Hello,

We supply small molecular biology labs. They need a benchtop centrifugal vacuum concentrator, with its own pump in the cabinet, to dry DNA and RNA out of water, buffer or ethanol. We expect to sell about 400 a year as a mid-priced instrument.

It should take at least 30 open micro tubes of 1.5 or 2 mL (body 10.8 mm, rim 13 mm, about 40 mm long). Every tube's tip should see at least 150 g, so that nothing boils out. The chamber should get down to 20 mbar, and reach 55 °C from a cold start within 20 minutes. Users want to see the tubes during a run, and to take the rotor out without tools to wash it.

It stands on a 750 mm deep bench, in a gap 420 mm wide including anything on its sides. Closed, it must stay under 350 mm high; open, it must clear a shelf 700 mm above the bench. Two people carry it by hand from underneath, so 45 kg at most. Balances share the bench, so it mustn't shake them.

One hand should lift the lid with no more than 35 N. The lid must stay up, must not drop on fingers, and must survive a careless 80 N at its front edge, open or locked. It must stay locked while the rotor turns, even in a power cut, yet staff must be able to get samples out afterwards with a simple tool. IEC 61010-2-020 applies. Spills on top must not reach the electrics.

Supply is 230 V at 50 or 60 Hz through a standard C13 cord. Data goes out by USB B. Some labs lead the exhaust away in hose of 9.5 mm bore.

A sheet-metal contractor with a small assembly room will build it. Their deburring drum is too small for cabinet panels, and there is money for only a few simple moulds.

Regards

**Design reasoning**

**Where the width and height go**

The pump and the chamber are the two large items. The pump's foot plate is 240 x 136 mm and it stands 193 mm high on its mounts; the chamber's flange is 279 mm across. Side by side they need 279 + 136 = 415 mm before any wall, hose or exhaust, which leaves only 5 mm of the 420 mm. With the pump under the chamber, the height comes to about 500 mm. So the pump goes behind, in a body 290 wide, 640 deep and 310 high. A steel bulkhead divides the two bays and carries the relay board, power supply and vacuum valve.

The height is a tight stack of lid, chamber, magnetic coupling and motor. The motor ends 3 mm above the floor.

**Enough g from a mains motor**

The rotor holds 36 tubes at 45 degrees: 24 at 73 mm radius and 12 at 61.5 mm. A tube reaches 38 mm below its rim, so the inner tips run at 61.5 + 38 sin 45° = 88 mm and the outer ones at 100 mm.

A four-pole induction motor turns at about 1,300 rpm on 50 Hz, or 136 rad/s. That gives 136² x 0.088 / 9.81 = 166 g at the inner tips and about 190 g at the outer. On 60 Hz and 1,600 rpm the outer tips see 285 g. A six-pole motor, at 1,000 rpm at best, gives the inner tubes only 99 g. With a two-pole motor the rotor stores over four times the energy for g that nobody asked for. A brushless motor with a controller would free the speed from the mains, but adds electronics with no target behind them.

The rotor is moulded polypropylene, which stands ethanol and washing. Moulding the tilted holes would need slides, so they are drilled and countersunk in an indexing jig. Rim speed is 14 m/s at most, so the plain ring stress is 900 x 14² = 0.18 MPa. The tubes' pull and the edges of the holes add to that, so a warm, fully loaded rotor has still to pass an overspeed test.

**Turning a rotor inside a vacuum**

A shaft through the wall needs a rubbing seal, which wears, leaks and meets solvent. Instead, two aluminium discs with four magnets each face one another through a 1.5 mm stainless closure plate, with 1.5 mm of air on either side. Under vacuum the plate bows about 0.2 mm over its 72 mm opening. The motor gives 25 W / 136 rad/s = 0.18 N m; I estimate that the coupling slips at 0.7 N m, still to be tested. A jammed rotor therefore stalls the motor, and its thermal cut-out protects it.

The stainless spindle runs in two 10 x 26 x 8 bearings, in a plate whose gland rises to 1 mm under the spindle's collar, so drips stay in the bowl. The rotor drops over a cross pin and a hand knob clamps it. If the rotor misses the pin it stands 8 mm high, and the knob's stud ends 1 mm short of its thread.

**Five kilonewtons on a window**

Air presses on the lid's window with 0.101 x π x 125² = 5.0 kN. If the window were fixed in the lid, lid and hinges would have to set it to the seal exactly. So an 18 mm polycarbonate pane floats 2 mm between cover and retainers. Its own weight, 16 N, closes the seal's soft lip. The vacuum then draws it down 1 mm onto the chamber's rim, which takes the load.

Bending stress is 1.26 x 0.101 x (124/18)² = 6.0 MPa. I allow 7 MPa for warm polycarbonate in ethanol vapour; 15 mm would give 8.7 MPa. Acrylic is harder, but someone will wipe the pane with ethanol, and crazed acrylic can burst under 5 kN. Toughened glass would need a soft seat, because the bare metal rim could shatter it. The pane is routed, polished and stress-relieved against crazing.

**A chamber that is also the heater**

The bowl is sand-cast aluminium, milled on its faces and PTFE-coated inside. Cut from solid, it would start as some 30 kg of metal and end near 4 kg. The inside has 2 degrees of draft and the outside 1 degree, so the wall thickens away from the flange and freezes in that direction.

A 250 W band heater grips the bare outer wall. Warming by 35 K takes 4 x 900 x 35 / 250 = 504 s, losses aside. A 75 °C limit thermostat and a 98 °C fuse lie in series with it.

**A lid that stays shut, and stays up**

A sprung brass bolt shoots through the eye of a hook on the lid. Its underside is square, so pulling on the lid cannot push it back. A solenoid withdraws it, so without power the lid stays locked. A magnet that holds the lid only while energised would let go in a power cut. The valve vents the chamber when power fails, and a bent 3.5 mm rod, supplied in the box, then pushes the bolt clear through the right side. It meets an arm that comes forward from the bolt's tail almost to the guide, 31 mm inside the cabinet, and pushes it 6 mm, so it reaches in 37 mm. At the tail itself it would have to reach 53 mm, and a 420 mm gap leaves only about 50 mm beside the cabinet. The rod's short leg is 45 mm over the bend. Its hole lies just under the finger pocket, to be found by feel; the long leg, 150 mm, points out past the front to guide it. When the rod meets the arm, 45 - 31 = 14 mm still stands out, which leaves 36 mm for a hand to press on the bend. Lid and bolt switches in series hold off the motor's relay.

For holding the lid, gas struts lose force with age. A slotted stay between sprung nylon washers brakes the lid instead: about 168 N x 2 faces x 0.2 = 67 N, on a 62 mm lever, is 4.2 N m. The lid's weight is about 4.1 N m near shut. Lifting at 299 mm from the hinge takes (4.2 + 4.1) / 0.299 = 28 N. The slot's end stops the lid upright, with its weight just past the hinge.

**Sheet metal for wet benches and bare hands**

Front, key slope, deck and a 20 mm rear kerb are one folded piece, so no seam runs across the deck. Foam under the deck seals round the chamber. The finger pockets are folded with small open corners, which would let drips in, so these are filled with weld before coating. Cabinet sheet is 1.5 mm steel throughout, powder-coated. The outer panels are brushed as flat blanks, which breaks their edges by 0.3 mm without the drum. The side panels are turret-punched, because each has 340 vent holes. The feet lift the floor 22 mm, for fingers.

The only moulds are for rotor, switch bezel and seal; the chamber needs a pattern and core box, and the key film a small forming tool.

**What is bought**

Pump, motor, valve, heater, fan, power supply, hinges, switches, solenoid, hoses, bearings and magnets are bought. The pump is rated 30 L/min and 10 mbar. It stands on four 15 N/mm rubber mounts: √(60,000 / 11.5) / 2π = 11.5 Hz, about half its stroke rate.

**Order of assembly**

1. Chassis with feet, inlet, USB socket and fan, then the bulkhead with relay board and power supply.
2. Spindle unit and motor unit, each joined to the chamber.
3. Display board, chamber and lock into the console; the console onto the chassis.
4. Valve, pump and hoses.
5. Seal, rotor and lid, then the stay's brake.
6. Wiring and tests, then hood, sides and exhaust.

**Check against the brief**

- Tubes: met, 36.
- 150 g at every tip: met, 166 g at the worst place on 50 Hz.
- 20 mbar: to be tested; the pump is rated 10 mbar, but leakage decides.
- 55 °C in 20 minutes: to be tested; 8.4 minutes before losses.
- Visible tubes, and rotor out by hand: met. The window is 209 x 228 mm over a 168 mm rotor, and the knob comes off in 7 turns.
- Width: met, about 370 mm with the exhaust.
- Depth: met, about 680 mm to the back of the cord's connector, which leaves 70 mm for the cord to bend.
- Height: met, 310 mm shut (limit 350) and 608 mm open (limit 700).
- Mass: met. Pump 11.5, cabinet sheet 11, chamber 4, lid 3, motor 1.5 and small parts 3 make about 34 kg of the 45 kg allowed; the limit set for the build is 39 kg.
- Shaking: to be tested with a balance on the same bench, the pump running and the rotor unevenly filled.
- Lifting force: to be tested; 28 N at a washer friction of 0.2, but 35 N at 0.3.
- Lid stays up: met when upright, where the weight leans back and the brake adds 67 N x 35 mm = 2.3 N m. Near shut the brake barely exceeds the weight, so not dropping on fingers is not met as drawn, and to be tested once changed. This is the design's thinnest margin; more spring force would make the lid heavier to lift. A spring under the deck, lifting the lid through its stay, must carry half the weight; room for it beside the chamber is still to be found. The brake's 4.2 N m then holds 2.05 N m, and lifting takes (4.2 + 2.05) / 0.299 = 21 N.
- 80 N on the lid: to be tested. The stay sees 47 MPa, but lugs, welds and hinges need proof.
- Lock and IEC 61010-2-020: to be tested, above all that the solenoid stays off until the rotor stands still, and that a bursting rotor stays inside. Getting samples out after a power cut: to be tested; the bent rod needs 45 mm of the 50 mm that a 420 mm gap leaves beside the instrument. All 50 mm must lie on its right, so the instructions must say to stand it at the left of the gap. The rod also works while the rotor still turns, so instructions must say to wait, and for how long; the run-down time has to be measured first.
- Spills: not met as drawn, and to be tested once changed. With the lid open the slots for hook and stay lie bare in the deck. Each slot must be given a drained tray, with the lock's electrics shielded from drips; the fit has to be worked out.
- 230 V at 50 or 60 Hz, C13 cord, USB B and 9.5 mm exhaust hose: met.
- Price and tooling: not costed; both need quotes for 400 a year before release.

Other trade-offs: speed follows the mains frequency. The polycarbonate pane scratches more easily than acrylic, and acetone and ammonia attack it, so the instructions must forbid both and have a crazed pane replaced. A pane wiped with ethanol under full vacuum is to be tested. The well under the rotor has no drain, and dries only under vacuum.

**Fingers and spills**

The model that follows has neither the lid's balance spring nor the deck's trays and drip shield asked for above. Both changes hold up its release. The loose release rod isn't drawn either; it is bent to the sizes given above.

design.py (build123d, millimetres) builds the pieces and their assembly, and ends with product, the parts list, where each made piece names the folder of its shop programs. Its other words: bodies: what moves as one, the first standing still; joins: how the copies of a body hold; joints: a tree, each at 0 in the pose drawn; after: joints that move first; holds_by: the pair that keeps a setting, or hand, or load; loose: taken away before the rest moves; stops: copies that meet at the end of a range; loops: pins that close a linkage; couples: gears, screws, belts and cables; followers: pushed along until they touch; springs: their two ends; cables: drawn only; order: each copy with the way it comes from, and how far; show: about six seconds of the product at work; comes_out: pulls right out; along: threaded on before the wire is fixed; tube: a soft hose that may be pinched shut; in_place: wound, tied or threaded where it sits; yearly: how many are made in a year; spec: the ratings, loads, sizes and flows of such a product. Part 1 of 3:

FILE: design.py
"""Benchtop centrifugal vacuum concentrator with a built-in diaphragm pump."""
from math import cos, hypot, radians, sin, tan

from build123d import *


# Cabinet: y runs back from the front face, z up from the bench
WIDTH, DEPTH, HEIGHT = 290, 640, 310
SHEET, BEND_R, HEAVY = 1.5, 1.5, 2
SETBACK = SHEET + BEND_R
EDGE_BREAK = 0.3  # on the cut edges of the outer panels
OUTER, INNER = WIDTH / 2, WIDTH / 2 - SHEET
FOOT_H, FOOT_D = 22, 34  # fingers pass under the floor to carry it
SOLE, CHIN, BROW, DECK = FOOT_H + SHEET, 63, 229, 286
CHIN_Y, DECK_Y, HOOD_Y, WALL_Y = CHIN - SOLE, DECK - BROW, 404, 410
BACK_Y, UNDER_DECK, FLANGE = DEPTH - SHEET, DECK - SHEET, 22
DECK_FOLD, KERB_Z, KERB_SCREW_Z = 28, DECK + 20, DECK + 11  # the kerb behind the hood's lip turns spills off to the sides
POCKET_X, POCKET_Y, POCKET_Z = 131, (63, 99), 258
SIDE_SCREWS, SIDE_SCREW_Z, HOOD_SCREW = (119, 299), 274, (444, 298)
VENT_D, VENT_PITCH = 4, 7
VENT_FIELDS = [(150, 47, 28, 5), (601, 222, 8, 20), (594, 81, 4, 10)]  # middle y and z, columns, rows
TRAP_SLOT = (472, 242, 26, 4)
FEET = [(x, y) for x in (-106, 106) for y in (62, 615)]
CLEAR, PITCH = {2: 2.4, 3: 3.4, 4: 4.5, 5: 5.5, 6: 6.6}, {2: 0.4, 3: 0.5, 4: 0.7, 5: 0.8, 6: 1}
CLINCH = {3: (4.2, 6.3, 1.5), 4: (5.4, 7.9, 2), 5: (6.4, 8.7, 2)}  # hole, body, height

# Keypad: u across, v up the slope
SLOPE = Plane((0, 0, BROW), (1, 0, 0), (0, -1, 1))
PAD_V, PAD_W, PAD_H, PAD_R, PAD_RIM, FRAME_T = 41, 262, 71, 6, 4, 2
BACKER_T, BACKER_HOLE, FILM_T, EMBOSS = 1, 8, 0.3, 0.5
KEYS = [(-87, 51, 23, 10), (-87, 39, 23, 10), (-87, 27, 23, 10), (-59, 51, 15, 11), (-31.5, 27, 15, 11), (-12, 27, 19, 11),
        (12, 27, 19, 11), (31.5, 27, 15, 11), (59, 51, 15, 11), (59, 28, 15, 11), (83, 39, 22, 13)]
LAMPS = [(-103, 62), (-103, 51), (-103, 39), (-103, 27), (-59, 60), (-36, 58), (4, 62), (4, 58), (59, 60), (59, 37.5)]
LAMP, STEM_HOLE, STEM_D, TACT, KEY_TRAVEL = (5, 2), 5, 3.5, (6, 6, 3.6), 0.25  # switches behind the keys
LAMP_H, LAMP_PLAY = 7, 0.5  # each lamp stands in its own slot of the console
WINDOWS, WINDOW = [(-19.5, 45.5), (19.5, 45.5)], (36, 15)
DIGITS = [(u, 45.5) for u in (-25, -14, 8.5, 19.5, 30.5)]
PCB_T, STANDOFF_H = 1.6, 8
CONTROL_PCB, CONTROL_POSTS = (232, 56), [(-111, 41), (111, 41), (-46, 18), (46, 18), (-46, 60), (46, 60)]
CONTROL_PLUGS = {"ribbon": (-72, 19), "lid": (100, 25), "sensor": (100, 52), "usb": (78, 22)}
SWITCH_AT, BEZEL, BEZEL_WELL, BEZEL_WALL, BEZEL_DEEP = (117, 93), (42, 49), (28, 35), 1.5, 7
BEZEL_R, BEZEL_LAND = 0.8, 1.5  # inside corners; the flange bears on a land round its hollow back
SWITCH_CUT, BARB, ARM_W, ARM_T, ARM_TAPER, ARM_WINDOW = (22, 30), 0.5, 8, 0.9, 0.3, 10.4  # snap arms

# Inside of the bought mains switch, z from the rocker's pivot
ROCKER_THROW, ROCKER_FLOOR, POLES, CELL, SOCKET_D, SOCKET_END, KEEL = 24, 7, (-4.5, 4.5), (6, 24, 22), 5, 12, (2, 14)
BLADE_Z, BLADE_Y, BLADE_W, BLADE_T, BLADE_TILT, BLADE_NOTCH, CRADLE_EAR = -16, (-7, 11), 5, 0.8, 9, (1, 1.4), (1.4, 1, 3)
NOSE_D, SPRING_SEAT = 3, 1
CLICK_SPRING = dict(wire=0.35, outer=3, rate=1.17, free_length=10, fitted_length=7)
PLUNGER_BACK = SPRING_SEAT - CLICK_SPRING["fitted_length"]
NOSE_REACH = (-BLADE_Z * cos(radians(BLADE_TILT)) - BLADE_T - NOSE_D / 2) / cos(radians(ROCKER_THROW / 2 + BLADE_TILT))  # to the middle of the plunger's nose
KEEL_DEEP = (ROCKER_FLOOR - KEEL[1] / 2 * sin(radians(ROCKER_THROW / 2))) / cos(radians(ROCKER_THROW / 2))

# Lid
LID_Z, LID_NOSE, LID_TOP_Y, LID_BACK, LID_OPEN = 289, 62, 77, 376, 90
PANE_Z, PANE_T, PANE_Y = LID_Z + SHEET, 18, (80, 361)
PANE_LAND_R, PANE_FLOAT = 133.5, 2  # rebate over the retainers
LID_WINDOW, RETAINER_X, RETAINER_Y, RETAINER_GAP = (209, 122, 350), 126.5, (79, 352), (38, 48)
HINGE_Y, HINGE_Z, HINGE_X, HINGE_L, KNUCKLE_D, LEAF_T, LEAF_W = 380, 289.5, 88.5, 80, 7, 2, 15
HINGE_HOLES, HINGE_REACH = (-30.5, 30.5), 9.5
BUSH_D = 6
FRONT_BUSHES, REAR_SCREWS = [(-134, 116), (134, 116)], [(-45, 366.5), (45, 366.5)]
LEAF_SCREWS = [(s * HINGE_X + x, HINGE_Y - HINGE_REACH) for s in (-1, 1) for x in HINGE_HOLES]
BAR_W, BAR_H, BAR_X, BAR_Y = 12, 16, INNER - 0.2, LID_BACK - SHEET  # hinge bar in the lid's back
STAY_X, STAY_Y, STAY_W, PIVOT_DROP, GUIDE_DROP, STAY_PIN, STAY_THREAD, STAY_WASHER = 124, 318, 16, 10, 12, 8, 6, 14
STAY_L, STAY_R = STAY_X - HEAVY / 2, STAY_X + HEAVY / 2
LID_LUG_X, DECK_LUG_X, LUG_LEGS, LUG_H = STAY_R + 1 + HEAVY, STAY_L - 1, (-12, 25), 12
PIVOT_Z, GUIDE_Z = HEIGHT - SHEET - PIVOT_DROP, UNDER_DECK - GUIDE_DROP
STAY_REACH = hypot(HINGE_Y + PIVOT_Z - HINGE_Z - STAY_Y, HINGE_Z + HINGE_Y - STAY_Y - GUIDE_Z)  # pivot to guide, lid upright
STAY_SPRING = dict(wire=2, outer=12.6, active_coils=2, free_length=13.5, fitted_length=11)  # 170 N on the brake

# Lock, under the deck
HOOK_X, LOCK_Y, BOLT_Z, HOOK_TIP, HOOK_W = 118.5, 81, 252, 241, 18
BOLT_H, BOLT_TIP, BOLT_RAMP, BOLT_STROKE, BOLT_PIN_X, BOLT_PIN_D, GUIDE_X = 14, 123, 7, 6, 104.5, 2.5, 116  # the ramp is steep enough to slide dry
RELEASE_Y, RELEASE_D = LOCK_Y + 16, 4  # a rod through the right side pushes the bolt's arm, beside the hook
SWITCH_T, BUTTON_X = 6.5, 3.5  # of the lid and bolt switches, from the bracket
EYE_UNDER, EYE_OVER, SLOT_PLAY = 1.2, 2.5, 0.6
COIL_X, COIL, PLUNGER_D = 52, (34, 20, 26), 8
LOCK_TOP = UNDER_DECK - PANE_T
LOCK_BUSHES, COIL_SCREWS = [(60, 65), (104, 65), (104, 92)], [(61, LOCK_Y), (77, LOCK_Y)]
LID_SWITCH_Z, LID_SWITCH_HOLES = HOOK_TIP - 9.5, (LOCK_Y - 4.75, LOCK_Y + 4.75)
BOLT_SPRING = dict(wire=0.7, outer=10.5, active_coils=5, free_length=17, fitted_length=13.9)

# Chamber: z from the seat of the bearing plate
AXIS_Y, SEAT_Z, DECK_HOLE_R = 213, 168, 134
BORE_R, WALL, DRAFT, RIM_Z, FLOOR_Z, FLOOR_T = 123, 8, 2, 121.5, -2, 11
OUTER_DRAFT = 1  # under the bore's, so that the wall thickens toward the floor and freezes from the flange to the risers
RIM_R, LAND_Z, SEAL_R, SEAL_Z = BORE_R + WALL, 120, (125, 129), 116.5
NECK_R = RIM_R - 0.3
FLANGE_R, GASKET_R, GASKET_T, GASKET_SEAT = 139.5, 137, 3, 2  # the flange laps the deck from below
SEAL_IN, SEAL_OUT, SEAL_RIB, SEAL_H = SEAL_R[0] + 0.6, SEAL_R[1] - 0.6, 0.8, PANE_Z - SEAT_Z - SEAL_Z
SEAL_INSIDE = [(SEAL_IN, SEAL_H - 0.2), (SEAL_IN, 2.6), (SEAL_IN - SEAL_RIB, 1.8), (SEAL_IN, 1), (SEAL_IN, 0)]
SEAL_OUTSIDE = [(SEAL_OUT, 0), (SEAL_OUT, 1), (SEAL_OUT + SEAL_RIB, 1.8), (SEAL_OUT, 2.6), (SEAL_OUT, SEAL_H - 2), (SEAL_OUT + 4, SEAL_H + 0.2)]
SEAL_TOP = [(SEAL_OUT + 3.6, SEAL_H + 0.8), (SEAL_OUT - 0.3, SEAL_H - 1), (SEAL_OUT - 1, SEAL_H - 0.2)]
EAR_R, EAR_W, EAR_T, EAR_Z, STUD_RELIEF = 142, 15, 5, UNDER_DECK - SEAT_Z, (6.5, 1)
EARS = [(EAR_R * cos(radians(a)), EAR_R * sin(radians(a))) for a in (30, 150, 210, 330)]
WELL_R, WELL_OUT, WELL_Z, CLOSURE_R, PAD_RADIUS, REGISTER_D, REGISTER_H = 36, 48, -46, 59, 55, 80, 4
ORING_BORE, ORING_CORD, ORING_GROOVE = 80, 3, (4, 2.3)
WELL_SCREWS = [(x, y) for x in (-42, 42) for y in (-31, 31)]
PLATE_SCREWS = [(45 * cos(radians(a)), 45 * sin(radians(a))) for a in (90, 210, 330)]
SENSOR_BOSSES, BOSS_R, BOSS_Z = [(-85, 0), (85, 0)], 7, -18
PORT_Z, PORT_THREAD, PORT_PITCH = 79, 13.16, 1.337  # R 1/4 pipe thread
TAPPED = {3: 7, 4: 9, 6: 12}  # depth of blind threads
HEATER_Z, HEATER_T, STRAP_W, STRAP_T = (15, 60), 1.5, 12, 0.7
STRAPS = (HEATER_Z[0] + 2, HEATER_Z[1] - 2 - STRAP_W)

# Drive
BEARING_BORE, BEARING_D, BEARING_W, SPACER_H = 10, 26, 8, 6
BEARING_SEAT = BEARING_D - 0.01  # M7
PLATE_D, PLATE_T, HUB_D, HUB_END, LIP_Z, LIP_D = 106, 5, 36, -23, 2, 22
GLAND_D, GLAND_BORE, GLAND_Z, BREATHER_R, BREATHER_D = 19, 15, 6.5, 34, 2.5
SPIGOT, SPIGOT_H, SPACER_D = REGISTER_D - 0.1, 3, (22.5, BEARING_D - 0.1)
CLIP_Z, CLIP_D, CLIP_T = LIP_Z - 2 * BEARING_W - SPACER_H, 27.2, 1.2
MAGNET_D, MAGNET_SEAT, MAGNET_H, MAGNET_R, MAGNET_FLOOR, PLUG_D, PLUG_H = 15, 15.1, 10, 20.5, 0.8, 15.14, 3
DISC_D, DISC_T, DISC_HUB, DISC_NOSE, DISC_PIN_Z, AIR_GAP = 60, MAGNET_FLOOR + MAGNET_H + PLUG_H, (24, 20.5), 14, 17, 1.5
END_PLAY, GLAND_GAP = 0.5, 1  # between disc and lower bearing, and between gland and collar; the magnets hold the spindle down
DISC_Z, COLLAR_Z = WELL_Z + AIR_GAP, GLAND_Z + GLAND_GAP
DISC_H = CLIP_Z - END_PLAY - DISC_Z
SPINDLE_D, COLLAR_D, ROTOR_Z, SPINDLE_TOP, PIN_D = 12, 20, 10, 40, 3
PIN_Z = ROTOR_Z + 6.5  # a rotor that misses the pin stands 8 high, and the knob's stud can't reach its thread
CLOSURE_Z = WELL_Z - SHEET
BRACKET_Z, BRACKET_X, BRACKET_L = -79.5, 34.5, 78
MOTOR_D, MOTOR_L, MOTOR_SCREWS = 82, 62, [(x, y) for x in (-20, 20) for y in (-25, 25)]

# Rotor: z from the hub's underside. Holes for 1.5 and 2 mL micro tubes
ROTOR_R, ROTOR_H, ROTOR_T, WEB_Z, CONE_R, ROTOR_HUB, ROTOR_HUB_H = 84, 45, 3.5, 14, 49, 17.5, 32
TUBE_HOLE, TUBE_MOUTH, TUBE_TILT, RINGS = 11, 12.2, 45, [(73, 24, 0), (61.5, 12, 7.5)]  # radius, count, first angle
KNOB_D, KNOB_H, KNOB_EDGE, KNOB_SEAT, KNOB_TURNS = 32, 22, 3, 9.9, 7
STUD_HEAD, STUD_L, STUD_THREAD = (10, 6), 25, 14

# Pump bay: inside
HOSE_BORE, HOSE_D, VACUUM_HOSE_D, HOSE_R, BARB_D, BARB_L = 9.5, 16, 19, 30, 10.6, 20
EXHAUST_Y, EXHAUST_Z, SAG_X, SAG, SAG_L, ELBOW_SWING, EXHAUST_HOLE = 423, 284, -172, 12, 42, 35, 19
PUMP_Y, MOUNT_H, PUMP_TOP, PUMP_PORT = 525, 25, 216, (85, 505)
PUMP_FEET = [(x, PUMP_Y + y) for x in (-100, 100) for y in (-58, 58)]
VALVE_Z, VALVE_PORT, VALVE_SCREWS = SEAT_Z + PORT_Z, (30, 430, 240), (-22, 52)
FAN_AT, FAN_W, FAN_T, FAN_PITCH = (30, 215), 80, 25, 71.5
INLET_AT, INLET_CUT, USB_AT, USB_CUT = (-85, 60), (27.5, 31.5), (85, 60), (18, 16)  # IEC 60320 C14 and USB B
RELAY_AT, RELAY_PCB, RELAY_POSTS = (-58, 125), (136, 92), [(x, y) for x in (-63, 63) for y in (-41, 41)] + [(13, -3)]
MAINS_PLUGS = {name: (-48 + 24 * k, -33) for k, name in enumerate(("heater", "motor", "pump", "supply", "mains"))}
LOW_PLUGS = {"ribbon": (-40, 37), "valve": (-12, 38), "lock": (2, 38), "fan": (16, 38), "tacho": (30, 38), "12 V": (44, 38)}
SUPPLY_AT, SUPPLY_SCREWS, GROMMET_AT, GROMMET_D = (80, 125), (-27.5, 27.5), (0, 50), 25

UP, DOWN, FRONT, BACK, LEFT, RIGHT = (0, 0, 1), (0, 0, -1), (0, -1, 0), (0, 1, 0), (-1, 0, 0), (1, 0, 0)
ON_BASE, FROM_TOP = (Align.CENTER, Align.CENTER, Align.MIN), (Align.CENTER, Align.CENTER, Align.MAX)


def at(x, y, z, way=UP):
    """A place whose z points that way."""
    return Location(Plane((x, y, z), (0, 1, 0) if way[0] else (1, 0, 0), way))


AXIS = Pos(0, AXIS_Y, SEAT_Z)
# Cabinet screws: the piece under the head, the piece with the clinch nut, and the place of the head
FIXINGS = [
    *[("Chassis", "Console", at(x, CHIN_Y + 13, FOOT_H, DOWN)) for x in (-60, 60)],
    *[("Chassis", "Bulkhead", at(x, WALL_Y + 12, FOOT_H, DOWN)) for x in (-60, 60)],
    *[("Console", "Bulkhead", at(x, WALL_Y - SHEET, KERB_SCREW_Z, FRONT)) for x in (-60, 100)],
    *[("Vacuum valve", "Bulkhead", at(x, WALL_Y + 2 * SHEET, VALVE_Z, BACK)) for x in VALVE_SCREWS],
    *[("Chassis", "Hood", at(x, DEPTH, HOOD_SCREW[1], BACK)) for x in (-90, 90)],
]
for side, s in (("Left side", -1), ("Right side", 1)):
    FIXINGS += [("Chassis", side, at(s * 133, y, FOOT_H, DOWN)) for y in (110, 500)]
    FIXINGS += [("Chassis", side, at(s * 133, DEPTH, z, BACK)) for z in (70, 270)]
    FIXINGS += [(side, "Console", at(s * OUTER, y, SIDE_SCREW_Z, (s, 0, 0))) for y in SIDE_SCREWS]
    FIXINGS += [(side, "Hood", at(s * OUTER, *HOOD_SCREW, (s, 0, 0)))]
# Earth studs for inlet, pump, front bay, motor with chamber, and console
EARTHS = [("Chassis", at(-45, BACK_Y, 60, FRONT)), ("Chassis", at(-15, BACK_Y, 60, FRONT)), ("Chassis", at(45, 330, SOLE)),
          ("Motor bracket", AXIS * at(BRACKET_X, 0, BRACKET_Z + 14, RIGHT) * Rot(Z=-90)), ("Console", at(INNER - SHEET, 385, DECK - DECK_FOLD / 2, LEFT))]
ROCKER_OFF = Rot(X=-ROCKER_THROW / 2)
SOCKETS, CRADLES = [ROCKER_OFF * Pos(X=x) for x in POLES], [Pos(x, 0, BLADE_Z) for x in POLES]
MAGNETS = [Pos(Z=MAGNET_FLOOR) * place for place in PolarLocations(MAGNET_R, 4).local_locations]
TUBE_PLACES = [Rot(Z=first + 360 * k / n) * Pos(r, 0, WEB_Z + r - CONE_R) * Rot(Y=-TUBE_TILT) for r, n, first in RINGS for k in range(n)]


def block(xs, ys, zs):
    """A box between two x, two y and two z."""
    return Solid.make_box(*(abs(b - a) for a, b in (xs, ys, zs)), Plane([min(v) for v in (xs, ys, zs)]))


def turned(*outline, radii=()):
    """A body of revolution from (r, z) corners; radii are (corner's number, radius)."""
    with BuildPart() as body:
        with BuildSketch(Plane.XZ) as section:
            Polygon(*outline, align=None)
            for k, radius in radii:
                fillet(section.vertices().sort_by_distance((*outline[k], 0))[0], radius)
        revolve(axis=Axis.Z)
    return body.part


def ring(bore, d, h):
    return turned((bore / 2, 0), (d / 2, 0), (d / 2, h), (bore / 2, h))


def folded(plane, corners, start, end, t=SHEET):
    """Sheet folded through these corners of one face, the metal on their left, from start to end along the plane's normal."""
    points = [Vector(p) for p in corners]
    left = [Vector(a.Y - b.Y, b.X - a.X).normalized() for a, b in zip(points, points[1:])]
    pairs = list(zip(left[:1] + left, left + left[-1:]))
    behind = [p + (m + n) * t / (1 + m.dot(n)) for p, (m, n) in zip(points, pairs)]
    with BuildPart() as sheet:
        with BuildSketch(plane.offset(start)) as section:
            Polygon(*points, *behind[::-1], align=None)
            for p, q, (m, n) in list(zip(points, behind, pairs))[1:-1]:
                for corner, radius in zip((p, q) if m.cross(n).Z > 0 else (q, p), (2 * t, t)):
                    fillet(section.vertices().sort_by_distance(corner)[0], radius)
        extrude(amount=end - start, dir=plane.z_dir)
    return sheet.part


def brushed(sheet, edge, back=DEPTH + 1):
    """A sheet piece with its cut edges broken as far as y = back. The notches between bends stay square."""
    cut = sheet.faces().filter_by(lambda face: 2 * face.area / sum(e.length for e in face.edges()) < SHEET + 0.01)
    broad = set((sheet.faces() - cut).edges())
    return chamfer([e for e in cut.edges() if e in broad and e.length > 2 * SETBACK and e.center().Y < back], edge) if edge else sheet


def punch(d, places, reach=8):
    """Cuts round holes through the sheet at these places."""
    if places:
        with Locations(*places):
            Cylinder(d / 2, reach, mode=Mode.SUBTRACT)


def tap(d, places, deep):
    """Cuts blind tapped holes into faces at these places; the core hole goes three pitches deeper."""
    with Locations(*places):
        Cylinder(d / 2, deep, align=FROM_TOP, mode=Mode.SUBTRACT)
        Cylinder((d - PITCH[d]) / 2, deep + 3 * PITCH[d], align=FROM_TOP, mode=Mode.SUBTRACT)


def fixing_holes(name):
    punch(CLEAR[4], [place for outer, _, place in FIXINGS if outer == name])
    punch(CLINCH[4][0], [place for _, inner, place in FIXINGS if inner == name])
    punch(4, [place for piece, place in EARTHS if piece == name])


# ---- Cabinet

def make_console(edge=EDGE_BREAK):
    """Chin, front, key slope, deck and kerb in one."""
    flat = INNER - SETBACK
    with BuildPart() as console:
        add(folded(Plane.YZ, [(POCKET_Y[1], DECK), (DECK_Y, DECK), (0, BROW), (0, CHIN), (CHIN_Y - 1, SOLE + 1)], -INNER, INNER))
        add(folded(Plane.YZ, [(CHIN_Y - 5, SOLE + 5), (CHIN_Y, SOLE), (CHIN_Y + FLANGE, SOLE)], -85, 85))
        add(folded(Plane.YZ, [(WALL_Y - SHEET, KERB_Z), (WALL_Y - SHEET, DECK), (POCKET_Y[1], DECK)], -flat, flat))
        add(folded(Plane.XZ, [(INNER, DECK - DECK_FOLD), (INNER, DECK), (-INNER, DECK), (-INNER, DECK - DECK_FOLD)], SETBACK - WALL_Y, -POCKET_Y[1] - 2))
        add([block((s * POCKET_X, s * OUTER), POCKET_Y, (POCKET_Z, HEIGHT)) for s in (-1, 1)], mode=Mode.SUBTRACT)
        with BuildSketch(Plane.XY.offset(DECK)):
            with Locations((0, AXIS_Y)):
                Circle(DECK_HOLE_R)
            with Locations((HOOK_X + HEAVY / 2, LOCK_Y - 1)):
                SlotOverall(30, 5, rotation=90)
            with Locations((STAY_X, STAY_Y + 7)):
                RectangleRounded(5, 34, 1)
        extrude(amount=-SHEET, mode=Mode.SUBTRACT)
        with BuildSketch(SLOPE):  # behind the overlay
            with Locations(*WINDOWS):
                Rectangle(*WINDOW)
            with Locations(*LAMPS):
                Rectangle(*(v + LAMP_PLAY for v in LAMP))
            with Locations(*[key[:2] for key in KEYS]):
                Circle(STEM_HOLE / 2)
            with Locations(*CONTROL_POSTS):
                Circle(CLINCH[3][0] / 2)
        extrude(amount=-SHEET, mode=Mode.SUBTRACT)
        with BuildSketch(Plane.XZ), Locations(SWITCH_AT):
            Rectangle(*(v + 2 * BEZEL_WALL + 0.3 for v in BEZEL_WELL))
        extrude(amount=-SHEET, mode=Mode.SUBTRACT)
        punch(CLINCH[3][0], [at(x, HINGE_Y + HINGE_REACH, DECK) for x, _ in LEAF_SCREWS])
        punch(STAY_WASHER + 0.5, [at(INNER, STAY_Y, GUIDE_Z, RIGHT)])  # way in for the stay's guide screw
        fixing_holes("Console")
    return brushed(console.part, edge, back=HOOD_Y)


def make_pocket():
    """Finger pocket under the lid's front corner, open toward +x."""
    half, deep, high = (POCKET_Y[1] - POCKET_Y[0]) / 2, INNER - POCKET_X, UNDER_DECK - POCKET_Z
    with BuildPart() as pocket:
        add(folded(Plane.XY, [(deep, -half), (0, -half), (0, half), (deep, half)], BEND_R, high))
        add(folded(Plane.XZ, [(deep, 0), (0, 0), (0, high)], BEND_R - half, half - BEND_R))
    return pocket.part


def make_chassis(edge=EDGE_BREAK):
    """Floor and rear wall."""
    with BuildPart() as chassis:
        add(folded(Plane.YZ, [(CHIN_Y + 1, FOOT_H), (DEPTH, FOOT_H), (DEPTH, HEIGHT)], SETBACK - OUTER, OUTER - SETBACK))
        with BuildSketch(Plane.XZ.offset(-DEPTH)):
            for place, size in ((INLET_AT, INLET_CUT), (USB_AT, USB_CUT)):
                with Locations(place):
                    Rectangle(*size)
            with Locations(FAN_AT):
                with GridLocations(FAN_PITCH, FAN_PITCH, 2, 2):
                    Circle(CLEAR[5] / 2)
                for z in range(-32, 33, 8):
                    with Locations((0, z)):
                        SlotOverall(2 * round((38 ** 2 - z ** 2) ** 0.5), 5)
        extrude(amount=SHEET, mode=Mode.SUBTRACT)
        punch(CLINCH[5][0], [at(*p, FOOT_H) for p in FEET])
        punch(CLEAR[5], [at(*p, FOOT_H) for p in PUMP_FEET])
        fixing_holes("Chassis")
    return brushed(chassis.part, edge)


def make_bulkhead():
    """Wall between chamber and pump."""
    with BuildPart() as bulkhead:
        add(folded(Plane.YZ, [(WALL_Y, KERB_Z), (WALL_Y, SOLE), (WALL_Y + FLANGE, SOLE)], -120, 120))
        add(block((-140, 140), (WALL_Y, WALL_Y + SHEET), (SOLE + 6, KERB_Z)))
        with BuildSketch(Plane.XZ.offset(-WALL_Y)):
            with Locations((-80, 52), (80, 52), (-80, 205), (90, 205)), GridLocations(0, 12, 1, 3):
                SlotOverall(80, 7)
            with Locations(GROMMET_AT):
                Circle(GROMMET_D / 2)
            with Locations((0, VALVE_Z)):
                Circle(VACUUM_HOSE_D / 2 + 2)
            with Locations(RELAY_AT), Locations(*RELAY_POSTS):
                Circle(CLINCH[3][0] / 2)
            with Locations(SUPPLY_AT), Locations(*[(0, z) for z in SUPPLY_SCREWS]):
                Circle(CLEAR[3] / 2)
        extrude(amount=-SHEET, mode=Mode.SUBTRACT)
        fixing_holes("Bulkhead")
    return bulkhead.part


def make_side(name, s):
    top, bottom, back = DECK, SOLE + SETBACK, BACK_Y - SETBACK
    with BuildPart() as side:
        with BuildSketch(Plane.YZ.offset(INNER)):
            Polygon((CHIN - bottom, bottom), (back, bottom), (back, HEIGHT), (HOOD_Y, HEIGHT), (HOOD_Y, top), (POCKET_Y[1], top), (POCKET_Y[1], POCKET_Z),
                    (POCKET_Y[0], POCKET_Z), (POCKET_Y[0], top), (DECK_Y, top), (0, BROW), (0, CHIN), align=None)
            if s < 0:
                with Locations((EXHAUST_Y, EXHAUST_Z)):
                    Circle(EXHAUST_HOLE / 2, mode=Mode.SUBTRACT)
                with Locations(TRAP_SLOT[:2]):
                    SlotOverall(*TRAP_SLOT[2:], rotation=90, mode=Mode.SUBTRACT)
            else:
                with Locations((RELEASE_Y, BOLT_Z)):  # a rod through here frees the lid
                    Circle(RELEASE_D / 2, mode=Mode.SUBTRACT)
        extrude(amount=SHEET, dir=RIGHT)
        add(folded(Plane.XZ, [(OUTER - FLANGE, SOLE), (OUTER, SOLE), (OUTER, bottom + 1)], -back, -CHIN_Y - 8))
        add(folded(Plane.XY, [(OUTER, back - 1), (OUTER, BACK_Y), (OUTER - FLANGE, BACK_Y)], bottom, HEIGHT))
        if s < 0:
            mirror(about=Plane.YZ, mode=Mode.REPLACE)
        fixing_holes(name)
        punch(VENT_D, [at(s * OUTER, y, z, RIGHT) * hole for y, z, *count in VENT_FIELDS for hole in GridLocations(VENT_PITCH, VENT_PITCH, *count).local_locations])
    return side.part


def make_left_side(edge=EDGE_BREAK):
    return brushed(make_side("Left side", -1), edge)


def make_right_side(edge=EDGE_BREAK):
    return brushed(make_side("Right side", 1), edge)


def make_hood(edge=EDGE_BREAK):
    low, step = HEIGHT - FLANGE, EXHAUST_Y + 12
    with BuildPart() as hood:
        add(folded(Plane.YZ, [(step - 2, HEIGHT), (HOOD_Y, HEIGHT), (HOOD_Y, DECK + 0.5)], 0.2 - INNER, INNER - 0.2))
        add(block((4 - INNER, INNER - 4), (step - 2, step), (HEIGHT - SHEET, HEIGHT)))
        add(folded(Plane.XZ, [(INNER, low), (INNER, HEIGHT), (-INNER, HEIGHT), (-INNER, low)], SETBACK + 1 - BACK_Y, -step))
        add(folded(Plane.YZ, [(BACK_Y, low), (BACK_Y, HEIGHT), (step, HEIGHT)], -121, 121))
        fixing_holes("Hood")
    return brushed(hood.part, edge)


# ---- Keypad and mains switch

def make_keypad_frame():
    with BuildPart() as frame:
        with BuildSketch(), Locations((0, PAD_V)):
            RectangleRounded(PAD_W, PAD_H, PAD_R)
            RectangleRounded(PAD_W - 2 * PAD_RIM, PAD_H - 2 * PAD_RIM, PAD_R - PAD_RIM, mode=Mode.SUBTRACT)
        extrude(amount=FRAME_T)
    return frame.part


def pad_sheet(t):
    with BuildPart() as sheet:
        with BuildSketch(), Locations((0, PAD_V)):
            RectangleRounded(PAD_W - 2 * PAD_RIM - 0.4, PAD_H - 2 * PAD_RIM - 0.4, PAD_R - PAD_RIM)
        extrude(amount=t)
    return sheet.part


def make_keypad_backer():
    """Smoked sheet that closes the display and lamp windows."""
    with BuildPart() as backer:
        add(pad_sheet(BACKER_T))
        punch(BACKER_HOLE, [key[:2] for key in KEYS])
    return backer.part


def key_pads(z, grow=0):
    """The embossed keys, standing on z."""
    with BuildPart() as pads:
        with BuildSketch(Plane.XY.offset(z)):
            for u, v, w, h in KEYS:
                with Locations((u, v)):
                    RectangleRounded(w + 2 * grow, h + 2 * grow, 2 + grow)
        extrude(amount=EMBOSS, taper=45)
    return pads.part


def overlay_blank():
    # A printed film has clear windows; in one colour they are cut, and the backer closes them
    with BuildPart() as blank:
        add(pad_sheet(FILM_T))
        with BuildSketch():
            with Locations(*WINDOWS):
                RectangleRounded(*WINDOW, 1)
            with Locations(*LAMPS):
                SlotOverall(*LAMP)
        extrude(amount=FILM_T, mode=Mode.SUBTRACT)
    return blank.part


def make_overlay():
    with BuildPart() as overlay:
        add(overlay_blank())
        add(key_pads(FILM_T))
        add(key_pads(0, -FILM_T * tan(radians(22.5))), mode=Mode.SUBTRACT)
    return overlay.part


def bezel_well(wall=0, radius=BEZEL_R):
    """The well's room, or with a wall round it; all but its top edges are rounded."""
    with BuildPart() as well:
        with BuildSketch(Plane.XY.offset(FRAME_T)):
            Rectangle(*(v + 2 * wall for v in BEZEL_WELL))
        extrude(amount=-FRAME_T - BEZEL_DEEP - wall, taper=1)
        if radius:
            fillet(well.edges() - well.edges().group_by(Axis.Z)[-1], radius + wall)
    return well.part


def make_switch_bezel():
    """Sunk frame of the mains rocker; two arms rise from its floor and snap behind the front.
    The flange's back is hollow, so that the fillet at its root clears the cut-out."""
    w, hollow = BEZEL_WELL[0] + 2 * BEZEL_WALL, FRAME_T - BEZEL_WALL
    inside, back, crest, tip = BEZEL_WELL[0] / 2 - 2 * BEZEL_R, BEZEL_WELL[0] / 2 + ARM_T, w / 2 + 0.15 + BARB, -SHEET - 0.2
    with BuildPart() as bezel:
        with BuildSketch():
            RectangleRounded(*BEZEL, 5)
        extrude(amount=FRAME_T, taper=1)
        chamfer(bezel.edges().group_by(Axis.Z)[-1], 0.8)
        with BuildSketch():
            RectangleRounded(*(v - 2 * BEZEL_LAND for v in BEZEL), 5 - BEZEL_LAND)
        extrude(amount=hollow, taper=60, mode=Mode.SUBTRACT)
        add(bezel_well(BEZEL_WALL))
        fillet(bezel.faces().filter_by(Plane.XY).filter_by_position(Axis.Z, hollow / 2, 2 * hollow)[0].inner_wires()[0].edges(), BEZEL_R)
        Box(BEZEL[0] - BEZEL_LAND, ARM_WINDOW, hollow, align=ON_BASE)
        Box(2 * w, ARM_WINDOW, BEZEL_DEEP, align=FROM_TOP, mode=Mode.SUBTRACT)
        with BuildSketch(Plane.XZ):
            Polygon((inside, -BEZEL_DEEP), (back + ARM_TAPER, -BEZEL_DEEP), (back, tip - 2.2), (crest, tip - 0.4), (crest, tip), (inside, tip), align=None)
            mirror(about=Plane.YZ)
        extrude(amount=ARM_W / 2, both=True)
        add(bezel_well(), mode=Mode.SUBTRACT)
        Box(*SWITCH_CUT, 30, mode=Mode.SUBTRACT)
    return bezel.part


def barbs(w):
    """A catch on each side of a body w wide, behind a panel of one sheet."""
    with BuildPart() as catch:
        with BuildSketch(Plane.XZ):
            Polygon((w / 2 - 0.2, -SHEET - 0.1), (w / 2 - 0.2, -SHEET - 5), (w / 2 + BARB + 0.15, -SHEET - 0.6), (w / 2 + BARB + 0.15, -SHEET - 0.1), align=None)
        extrude(amount=4, both=True)
        mirror(about=Plane.YZ)
    return catch.part


def board(size, posts, middle=(0, 0)):
    with BuildPart() as pcb:
        with Locations(middle):
            Box(*size, PCB_T, align=ON_BASE)
        punch(3.2, posts)
    return pcb.part


def make_control_board():
    return board(CONTROL_PCB, CONTROL_POSTS, (0, PAD_V))


def make_relay_board():
    return board(RELAY_PCB, RELAY_POSTS)


# ---- Lid, stay and lock

def make_lid_cover(edge=EDGE_BREAK):
    flat, top = OUTER - SETBACK, HEIGHT - SETBACK
    nose = lambda z: (LID_NOSE + (LID_TOP_Y - LID_NOSE) * (z - LID_Z) / (HEIGHT - LID_Z), z)
    with BuildPart() as cover:
        add(folded(Plane.YZ, [(LID_BACK, LID_Z), (LID_BACK, HEIGHT), nose(HEIGHT), nose(LID_Z + 1)], -flat, flat))
        add(folded(Plane.YZ, [nose(top), nose(LID_Z + 1)], 0.3 - INNER, INNER - 0.3))
        add(folded(Plane.XZ, [(OUTER, LID_Z), (OUTER, HEIGHT), (-OUTER, HEIGHT), (-OUTER, LID_Z)], SETBACK - LID_BACK, -LID_TOP_Y - 2))
        with BuildSketch(Plane.YZ.offset(INNER), Plane.YZ.offset(-OUTER)):
            Polygon(nose(LID_Z), (LID_BACK, LID_Z), (LID_BACK, top - 1), nose(top - 1), align=None)
        extrude(amount=SHEET, dir=RIGHT)
        w, front, back = LID_WINDOW
        with BuildSketch(Plane.XY.offset(HEIGHT)), Locations((0, (front + back) / 2)):
            RectangleRounded(w, back - front, 8)
        extrude(amount=-SHEET, mode=Mode.SUBTRACT)
    return brushed(cover.part, edge)


def make_pane():
    """Bears the air pressure. A rebate round its sealing land lets it sink past the retainers; notched for bushes, hook and stay."""
    (front, back), edge, (bush_x, bush_y) = PANE_Y, INNER - BEND_R, FRONT_BUSHES[0]
    with BuildPart() as pane:
        with BuildSketch() as outline:
            Polygon((-edge, front), (112, front), (112, bush_y + 4), (edge, bush_y + 4), (edge, STAY_Y - 16), (106, STAY_Y - 16), (106, back), (-edge, back),
                    (-edge, bush_y + 8), (bush_x + 8, bush_y + 8), (bush_x + 8, bush_y - 8), (-edge, bush_y - 8), align=None)
            fillet(outline.vertices(), 5)
        extrude(amount=PANE_T, dir=UP)
        add(Pos(0, AXIS_Y) * ring(2 * PANE_LAND_R, 2 * WIDTH, PANE_FLOAT), mode=Mode.SUBTRACT)
    return pane.part


def make_hinge_bar():
    """Welded to the cover's back and both skirts, it spreads the hinges' load."""
    with BuildPart() as bar:
        add(block((-BAR_X, BAR_X), (BAR_Y - BAR_W, BAR_Y), (0, BAR_H)))
        tap(3, [at(*p, 0, DOWN) for p in REAR_SCREWS + LEAF_SCREWS], TAPPED[3] + 1)
    return bar.part


def retainer(edge_y, bar_y, s, holes):
    """A flat U under the pane, cut back where the chamber's rim passes."""
    x, (tip, root) = INNER - 0.5, (AXIS_Y + s * gap for gap in RETAINER_GAP)
    half = [(x, edge_y), (x, tip), (x - 3, tip), (RETAINER_X, root), (RETAINER_X, bar_y)]
    with BuildPart() as plate:
        with BuildSketch() as outline:
            Polygon(*half, *[(-x, y) for x, y in half[::-1]], align=None)
            fillet([v for v in outline.vertices() if abs(v.Y - bar_y) < 0.1], 4)
        extrude(amount=SHEET, dir=UP)
        punch(CLEAR[3], holes)
    return plate.part


def make_front_retainer():
    with BuildPart() as plate:
        add(retainer(LID_NOSE + SETBACK, RETAINER_Y[0], -1, FRONT_BUSHES))
        add(block((HOOK_X - 5, RETAINER_X), (LOCK_Y - HOOK_W / 2 - 1, LOCK_Y + 10), (0, SHEET)), mode=Mode.SUBTRACT)
    return plate.part


def make_rear_retainer():
    return retainer(LID_BACK - SHEET - 0.2, RETAINER_Y[1], 1, REAR_SCREWS + LEAF_SCREWS)


def make_hook():
    """Hangs from the cover; origin on its foot, over the bolt."""
    drop, eye, half = HEIGHT - SHEET - HOOK_TIP, BOLT_Z - HEIGHT + SHEET, HOOK_W / 2
    with BuildPart() as hook:
        add(folded(Plane.XZ, [(20, 0), (0, 0), (0, -6)], -24, 0, HEAVY))
        with BuildSketch(Plane.YZ):
            Polygon((-half + 2, -drop), (half - 2, -drop), (half, 2 - drop), (half, -19), (24, -10), (24, -6), (0, -6), (-half, -16), (-half, 2 - drop), align=None)
            with Locations((0, eye + (EYE_OVER - EYE_UNDER) / 2)):
                Rectangle(6, BOLT_H + EYE_UNDER + EYE_OVER, mode=Mode.SUBTRACT)
        extrude(amount=HEAVY, dir=RIGHT)
    return hook.part


def lug(reach, drop):
    """A channel welded under the sheet; its legs reach the side fold, which takes the stay's pull."""
    front, back = LUG_LEGS
    with BuildPart() as part:
        add(folded(Plane.XY, [(reach, front), (0, front), (0, back), (reach, back)], -LUG_H, 0, HEAVY))
        add(block((-HEAVY, 0), (-9, 9), (-drop - 7, -LUG_H)))
        add(block((reach - 2, reach), (front - HEAVY, back + HEAVY), (-2, 0)), mode=Mode.SUBTRACT)
        punch(STAY_THREAD + 0.1, [at(0, 0, -drop, RIGHT)])
    return part.part


def make_lid_lug():
    return lug(INNER - LID_LUG_X, PIVOT_DROP)


def make_deck_lug():
    return lug(INNER - SHEET - DECK_LUG_X, GUIDE_DROP)


def make_stay():
    """Slotted bar, origin at its pivot; the slot's end stops the lid."""
    with BuildPart() as stay:
        with BuildSketch():
            SlotCenterPoint((0, -STAY_REACH / 2), (0, 0), STAY_W)
            Circle(STAY_PIN / 2 + 0.1, mode=Mode.SUBTRACT)
            with Locations((0, -(STAY_REACH - 0.1 + 20) / 2)):
                SlotCenterToCenter(STAY_REACH - 0.1 - 20, STAY_PIN + 0.2, rotation=90, mode=Mode.SUBTRACT)
        extrude(amount=HEAVY)
    return stay.part


def make_lock_bracket():
    with BuildPart() as bracket:
        add(folded(Plane.XZ, [(GUIDE_X, LID_SWITCH_Z - 6), (GUIDE_X, LOCK_TOP), (COIL_X, LOCK_TOP)], -102, -60))
        add(block((COIL_X, 96), (LOCK_Y + 9, 102), (BOLT_Z, DECK)), mode=Mode.SUBTRACT)
        with Locations((GUIDE_X, LOCK_Y, BOLT_Z)):
            Box(6, HEAVY + SLOT_PLAY, BOLT_H + SLOT_PLAY, mode=Mode.SUBTRACT)
        punch(CLEAR[3], [at(*p, LOCK_TOP) for p in LOCK_BUSHES + COIL_SCREWS])
        punch(CLEAR[2], [at(GUIDE_X, y, LID_SWITCH_Z, RIGHT) for y in LID_SWITCH_HOLES])
        punch(RELEASE_D, [at(GUIDE_X, RELEASE_Y, BOLT_Z, RIGHT)])
    return bracket.part


def make_bolt():
    """Brass, to slide on stainless; origin at its pin. The hook wedges it back by the ramp, and its shoulders stop it on the guide.
    The lobe under it presses the bolt switch only when it is home; an arm from its tail comes forward to take the release rod."""
    tip, stop, h = BOLT_TIP - BOLT_PIN_X, GUIDE_X - SHEET - BOLT_PIN_X, BOLT_H / 2
    lobe, cam = HOOK_TIP - BOLT_Z, stop - BUTTON_X - 1
    arm, tail, front, rod_y = (-13.5, -8.5), -8, stop - 0.5, RELEASE_Y - LOCK_Y
    with BuildPart() as bolt:
        with BuildSketch(Plane.XZ):
            Polygon((-3, arm[0]), (1, arm[0]), (1, lobe), (cam, lobe), (stop, lobe + 2.5), (stop, -h), (tip, -h), (tip, 1.5 - h), (tip - BOLT_RAMP, h), (stop, h), (stop, h + 2),
                    (-3, h + 2), align=None)
            Circle(BOLT_PIN_D / 2, mode=Mode.SUBTRACT)
        extrude(amount=HEAVY / 2, both=True)
        add(folded(Plane.XY, [(front, rod_y + HEAVY / 2), (tail, rod_y + HEAVY / 2), (tail, -HEAVY / 2), (-3, -HEAVY / 2)], *arm, HEAVY))
        add(block((front - 5, front), (rod_y - HEAVY / 2, rod_y + HEAVY / 2), (arm[1], 4)))
    return bolt.part


def coil_spring(wire, outer, fitted_length, **_):
    return ring(outer - 2 * wire, outer, fitted_length)


def make_stay_spring():
    return coil_spring(**STAY_SPRING)


def make_bolt_spring():
    return coil_spring(**BOLT_SPRING)


# ---- Chamber, drive and rotor

def wall_r(z):
    """The chamber's outside at height z."""
    return RIM_R - (EAR_Z - z) * tan(radians(OUTER_DRAFT))


def chamber_hollow(stock=0):
    """The room inside bowl and well."""
    lean, top, bottom = tan(radians(DRAFT)), RIM_Z + stock, WELL_Z - stock
    return turned((0, bottom), (WELL_R - stock * lean, bottom), (WELL_R + (stock - WELL_Z) * lean, stock), (PAD_RADIUS - stock, stock), (PAD_RADIUS - FLOOR_Z, FLOOR_Z),
                  (BORE_R - (RIM_Z - FLOOR_Z) * lean, FLOOR_Z), (BORE_R + stock * lean, top), (0, top), radii=[(5, 10)])


def chamber_casting(stock=0):
    """The bowl with its flange, well, ears and bosses, and stock on the faces that are cut."""
    lean, low, under, top, bottom = tan(radians(DRAFT)), FLOOR_Z - FLOOR_T, EAR_Z - EAR_T, RIM_Z + stock, WELL_Z - stock
    with BuildPart() as casting:
        add(turned((0, bottom), (WELL_OUT - stock * lean, bottom), (WELL_OUT + (low - WELL_Z) * lean, low), (wall_r(low), low), (wall_r(under), under),
                   (FLANGE_R, under), (FLANGE_R + (top - under) * lean, top), (0, top), radii=[(2, 6), (3, 19), (4, 3)]))
        with BuildSketch(Plane.XY.offset(under)):
            for x, y in EARS:
                SlotCenterPoint((x * 0.9, y * 0.9), (x, y), EAR_W)
        extrude(amount=top - under, taper=-DRAFT)
        for places, z in ((SENSOR_BOSSES, BOSS_Z), (WELL_SCREWS, WELL_Z)):
            root = BOSS_R + (low - z) * lean
            boss = turned((0, z - stock), (BOSS_R - stock * lean, z - stock), (root, low), (root + 4, low), (root + 4, low + 1), (0, low + 1), radii=[(2, 3)])
            add([Pos(*p) * boss for p in places])
        add(chamber_hollow(stock), mode=Mode.SUBTRACT)
    return casting.part


def make_chamber():
    groove_r, (groove_w, groove_h) = ORING_BORE / 2, ORING_GROOVE
    with BuildPart() as chamber:
        add(chamber_casting())
        add(turned((SEAL_R[0], SEAL_Z), (SEAL_R[1], SEAL_Z), (SEAL_R[1], LAND_Z), (NECK_R, LAND_Z), (NECK_R, EAR_Z), (EAR_R + EAR_W, EAR_Z), (EAR_R + EAR_W, RIM_Z),
                   (SEAL_R[0], RIM_Z)), mode=Mode.SUBTRACT)
        add(Pos(Z=EAR_Z - GASKET_SEAT) * ring(2 * NECK_R, 2 * GASKET_R, GASKET_SEAT), mode=Mode.SUBTRACT)
        add(Pos(Z=WELL_Z) * ring(2 * groove_r, 2 * (groove_r + groove_w), groove_h), mode=Mode.SUBTRACT)
        Cylinder(REGISTER_D / 2, 2 * REGISTER_H, mode=Mode.SUBTRACT)
        punch(CLEAR[4], [at(*p, EAR_Z) for p in EARS], 20)
        punch(STUD_RELIEF[0], [at(*p, EAR_Z) for p in EARS], 2 * STUD_RELIEF[1])
        tap(4, PLATE_SCREWS, TAPPED[4])
        tap(4, [at(*p, WELL_Z, DOWN) for p in WELL_SCREWS], TAPPED[4])
        tap(3, [at(*p, BOSS_Z, DOWN) for p in SENSOR_BOSSES], TAPPED[3])
        punch(PORT_THREAD, [at(0, BORE_R, PORT_Z, BACK)], 30)
    return chamber.part


def make_lid_seal():
    """Two ribs on its foot grip the groove; the pane's weight bends the lip, and air pressure then seats the pane on the foot."""
    return turned(*SEAL_INSIDE, *SEAL_OUTSIDE, *SEAL_TOP)


BREATHERS = [hole for s in (-1, 1) for hole in ((at(s * PLATE_D / 2, 0, PLATE_T / 2, (s, 0, 0)), PLATE_D / 2 - BREATHER_R + 2),
                                               (at(s * BREATHER_R, 0, -SPIGOT_H, DOWN), SPIGOT_H + PLATE_T / 2))]  # mouth, depth


def make_bearing_plate():
    """Keeps liquid out of the well: the bearings go in from below, a gland rises under the spindle's collar, and the breathers open at the rim."""
    seat, groove = BEARING_SEAT / 2, CLIP_Z - CLIP_T - 0.1
    with BuildPart() as plate:
        add(turned((seat, HUB_END), (HUB_D / 2, HUB_END), (HUB_D / 2, -SPIGOT_H), (SPIGOT / 2, -SPIGOT_H), (SPIGOT / 2, 0), (PLATE_D / 2, 0), (PLATE_D / 2, PLATE_T),
                   (GLAND_D / 2, PLATE_T), (GLAND_D / 2, GLAND_Z), (GLAND_BORE / 2, GLAND_Z), (GLAND_BORE / 2, LIP_Z + 1), (LIP_D / 2, LIP_Z + 1), (LIP_D / 2, LIP_Z), (seat, LIP_Z),
                   (seat, CLIP_Z), (CLIP_D / 2, CLIP_Z), (CLIP_D / 2, groove), (seat, groove), radii=[(2, 2)]))
        punch(CLEAR[4], PLATE_SCREWS, 20)
        for place, deep in BREATHERS:
            punch(BREATHER_D, [place], 2 * deep)
    return plate.part


def make_spacer():
    return ring(*SPACER_D, SPACER_H)


SPINDLE_END, CENTRE_HOLE, SPINDLE_PIN_Z = DISC_Z + 1, 2.5, DISC_Z + DISC_PIN_Z
SPINDLE_LOW = [(4.4, SPINDLE_END), (4.98, SPINDLE_END + 0.6), (4.98, CLIP_Z - 0.5), (5, CLIP_Z), (5, LIP_Z), (7, LIP_Z), (7, COLLAR_Z), (COLLAR_D / 2, COLLAR_Z)]
SPINDLE_HIGH = [(5, SPINDLE_TOP), (SPINDLE_D / 2 - 0.03, SPINDLE_TOP - 1), (SPINDLE_D / 2 - 0.03, ROTOR_Z), (COLLAR_D / 2, ROTOR_Z)]


def make_spindle():
    with BuildPart() as spindle:
        add(turned((0, SPINDLE_END + CENTRE_HOLE), (CENTRE_HOLE * tan(radians(30)), SPINDLE_END), *SPINDLE_LOW, *SPINDLE_HIGH[::-1], (0, SPINDLE_TOP)))
        punch(PIN_D - 0.02, [at(0, 0, PIN_Z, RIGHT)], 14)
        punch(PIN_D, [at(0, 0, SPINDLE_PIN_Z, RIGHT)], 14)
        tap(6, [at(0, 0, SPINDLE_TOP)], TAPPED[6])
    return spindle.part


def make_coupling_disc():
    """Four magnets, poles in turn, are bedded in epoxy from the back and pull against the floors of their pockets; origin on its face."""
    hub_d, hub_h = DISC_HUB
    with BuildPart() as disc:
        add(turned((BEARING_BORE / 2, 0), (DISC_D / 2, 0), (DISC_D / 2, DISC_T), (hub_d / 2, DISC_T), (hub_d / 2, hub_h), (DISC_NOSE / 2, hub_h), (DISC_NOSE / 2, DISC_H), (BEARING_BORE / 2, DISC_H)))
        with Locations(*MAGNETS):
            Cylinder(MAGNET_SEAT / 2, MAGNET_H + PLUG_H, align=ON_BASE, mode=Mode.SUBTRACT)
        punch(PIN_D, [at(0, 0, DISC_PIN_Z, RIGHT)], hub_d + 2)
    return disc.part


PLUG_SECTION = [(PLUG_D / 2 - 0.3, 0), (PLUG_D / 2, 0.5)]


def make_magnet_plug():
    """Pressed in behind a magnet, it shuts the vapour out."""
    return turned((0, 0), *PLUG_SECTION, (PLUG_D / 2, PLUG_H), (0, PLUG_H))

def make_closure_plate():
    with BuildPart() as plate:
        Cylinder(CLOSURE_R, SHEET, align=ON_BASE)
        punch(CLEAR[4], WELL_SCREWS)
    return plate.part


def make_motor_bracket():
    half = [(BRACKET_X, BRACKET_Z), (BRACKET_X, CLOSURE_Z - SHEET), (BRACKET_X + 15, CLOSURE_Z - SHEET)]
    with BuildPart() as bracket:
        add(folded(Plane.XZ, [(-x, z) for x, z in half[::-1]] + half, -BRACKET_L / 2, BRACKET_L / 2))
        punch(CLEAR[4], [at(*p, CLOSURE_Z) for p in WELL_SCREWS] + [at(*p, BRACKET_Z) for p in MOTOR_SCREWS])
        punch(DISC_NOSE + 2, [at(0, 0, BRACKET_Z)])
        punch(4, [AXIS.inverse() * dict(EARTHS)["Motor bracket"]])
    return bracket.part


def rotor_blank():
    """The dish as moulded, with the groove for the spindle's pin."""
    hub, under, half, deep = ROTOR_HUB / 2, WEB_Z - ROTOR_T, PIN_D / 2 + 0.15, PIN_Z - ROTOR_Z + PIN_D / 2 + 1
    knee = CONE_R + ROTOR_T * tan(radians(TUBE_TILT / 2))
    with BuildPart() as blank:
        add(turned((0, 0), (hub, 0), (hub + 0.1, under), (knee, under), (ROTOR_R, under + ROTOR_R - knee), (ROTOR_R - 0.1, ROTOR_H), (CONE_R + ROTOR_H - WEB_Z, ROTOR_H), (CONE_R, WEB_Z),
                   (hub + 0.1, WEB_Z), (hub - 0.1, ROTOR_HUB_H), (0, ROTOR_HUB_H), radii=[(2, 1), (3, 7.5), (7, 4), (8, 1)]))
        with BuildSketch(Plane.YZ):
            Polygon((0, 0), (half + 1, 0), (half + 0.2, 1.2), (half, deep), (0, deep), align=None)
            mirror(about=Plane.YZ)
        extrude(amount=ROTOR_HUB, both=True, mode=Mode.SUBTRACT)
    return blank.part


def make_rotor():
    with BuildPart() as rotor:
        add(rotor_blank())
        Cylinder(SPINDLE_D / 2, ROTOR_H, align=ON_BASE, mode=Mode.SUBTRACT)
        punch(TUBE_HOLE, TUBE_PLACES, 12)
        with Locations(*[place * Pos(Z=0.5) for place in TUBE_PLACES]):
            Cone(TUBE_MOUTH / 2 - 1.5, TUBE_MOUTH / 2 + 0.5, 2, align=FROM_TOP, mode=Mode.SUBTRACT)
    return rotor.part


def make_knob():
    """The stud's knurled head is pressed into it."""
    r, floor = KNOB_D / 2, KNOB_H - STUD_HEAD[1]
    return turned((CLEAR[6] / 2, 0), (r, 0), (r, KNOB_H), (KNOB_SEAT / 2, KNOB_H), (KNOB_SEAT / 2, floor), (CLEAR[6] / 2, floor), radii=[(2, KNOB_EDGE)])


STUD_SECTION = [(2.3, -STUD_L), (3, 0.7 - STUD_L), (3, 0), (STUD_HEAD[0] / 2 - 0.4, 0), (STUD_HEAD[0] / 2, 0.4)]


def make_knob_stud():
    """M6; origin under its head."""
    return turned((0, -STUD_L), *STUD_SECTION, (STUD_HEAD[0] / 2, STUD_HEAD[1]), (0, STUD_HEAD[1]))


# ---- Bought parts

def screw(d, length, head=None, high=None):
    """Button head, or a cheese head of the given size, with its socket."""
    r, h = (head or 1.9 * d) / 2, high or 0.55 * d
    with BuildPart() as part:
        add(turned((0, -length), (d / 2, -length), (d / 2, 0), (r, 0), *([(r, h)] if head else [(r, 0.2 * h), (0.75 * r, 0.7 * h), (0.45 * r, h)]), (0, h)))
        with BuildSketch(Plane.XY.offset(h)):
            RegularPolygon(0.36 * d, 6)
        extrude(amount=-0.6 * h, mode=Mode.SUBTRACT)
    return part.part


def shoulder_screw(shoulder):
    with BuildPart() as part:
        add(Pos(Z=shoulder) * screw(STAY_PIN, shoulder, 13, 4))
        Cylinder(STAY_THREAD / 2, 10, align=FROM_TOP)
    return part.part


def sunk_screw(d, length):
    return turned((0, -length), (d / 2, -length), (d / 2, -0.62 * d), (1.12 * d, 0), (0, 0))


def rod(d, length):
    return Solid.make_cylinder(d / 2, length)


def nut(d, across, high):
    with BuildPart() as part:
        with BuildSketch():
            RegularPolygon(across / 2, 6, major_radius=False)
            Circle(d / 2, mode=Mode.SUBTRACT)
        extrude(amount=high)
    return part.part


def clinch_nut(d):
    hole, body, h = CLINCH[d]
    return turned((d / 2, -0.9), (hole / 2, -0.9), (hole / 2, 0), (body / 2, 0), (body / 2, h), (d / 2, h))


def hinge_half(fixed):
    """Half of a butt hinge; origin on the pin, which lies along x."""
    pitch, low = HINGE_L / 5, DECK - HINGE_Z if fixed else LID_Z - LEAF_T - HINGE_Z
    s = 1 if fixed else -1
    with BuildPart() as half:
        add(block((-HINGE_L / 2, HINGE_L / 2), (s * (KNUCKLE_D / 2 + 0.2), s * LEAF_W), (low, low + LEAF_T)))
        for x in (-2 * pitch, 0, 2 * pitch) if fixed else (-pitch, pitch):
            long = pitch - (0 if fixed else 0.2)
            add(block((x - long / 2, x + long / 2), (0, s * KNUCKLE_D), (low, low + LEAF_T)))
            with Locations(at(x, 0, 0, RIGHT)):
                Cylinder(KNUCKLE_D / 2, long)
        with Locations(at(0, 0, 0, RIGHT)):
            Cylinder(1.5 if fixed else 1.55, HINGE_L, mode=Mode.ADD if fixed else Mode.SUBTRACT)
        punch(CLEAR[3], [(x, s * HINGE_REACH) for x in HINGE_HOLES])
        if not fixed:
            add([at(x, -HINGE_REACH, low, DOWN) * sunk_screw(3, 10) for x in HINGE_HOLES], mode=Mode.SUBTRACT)
    return half.part
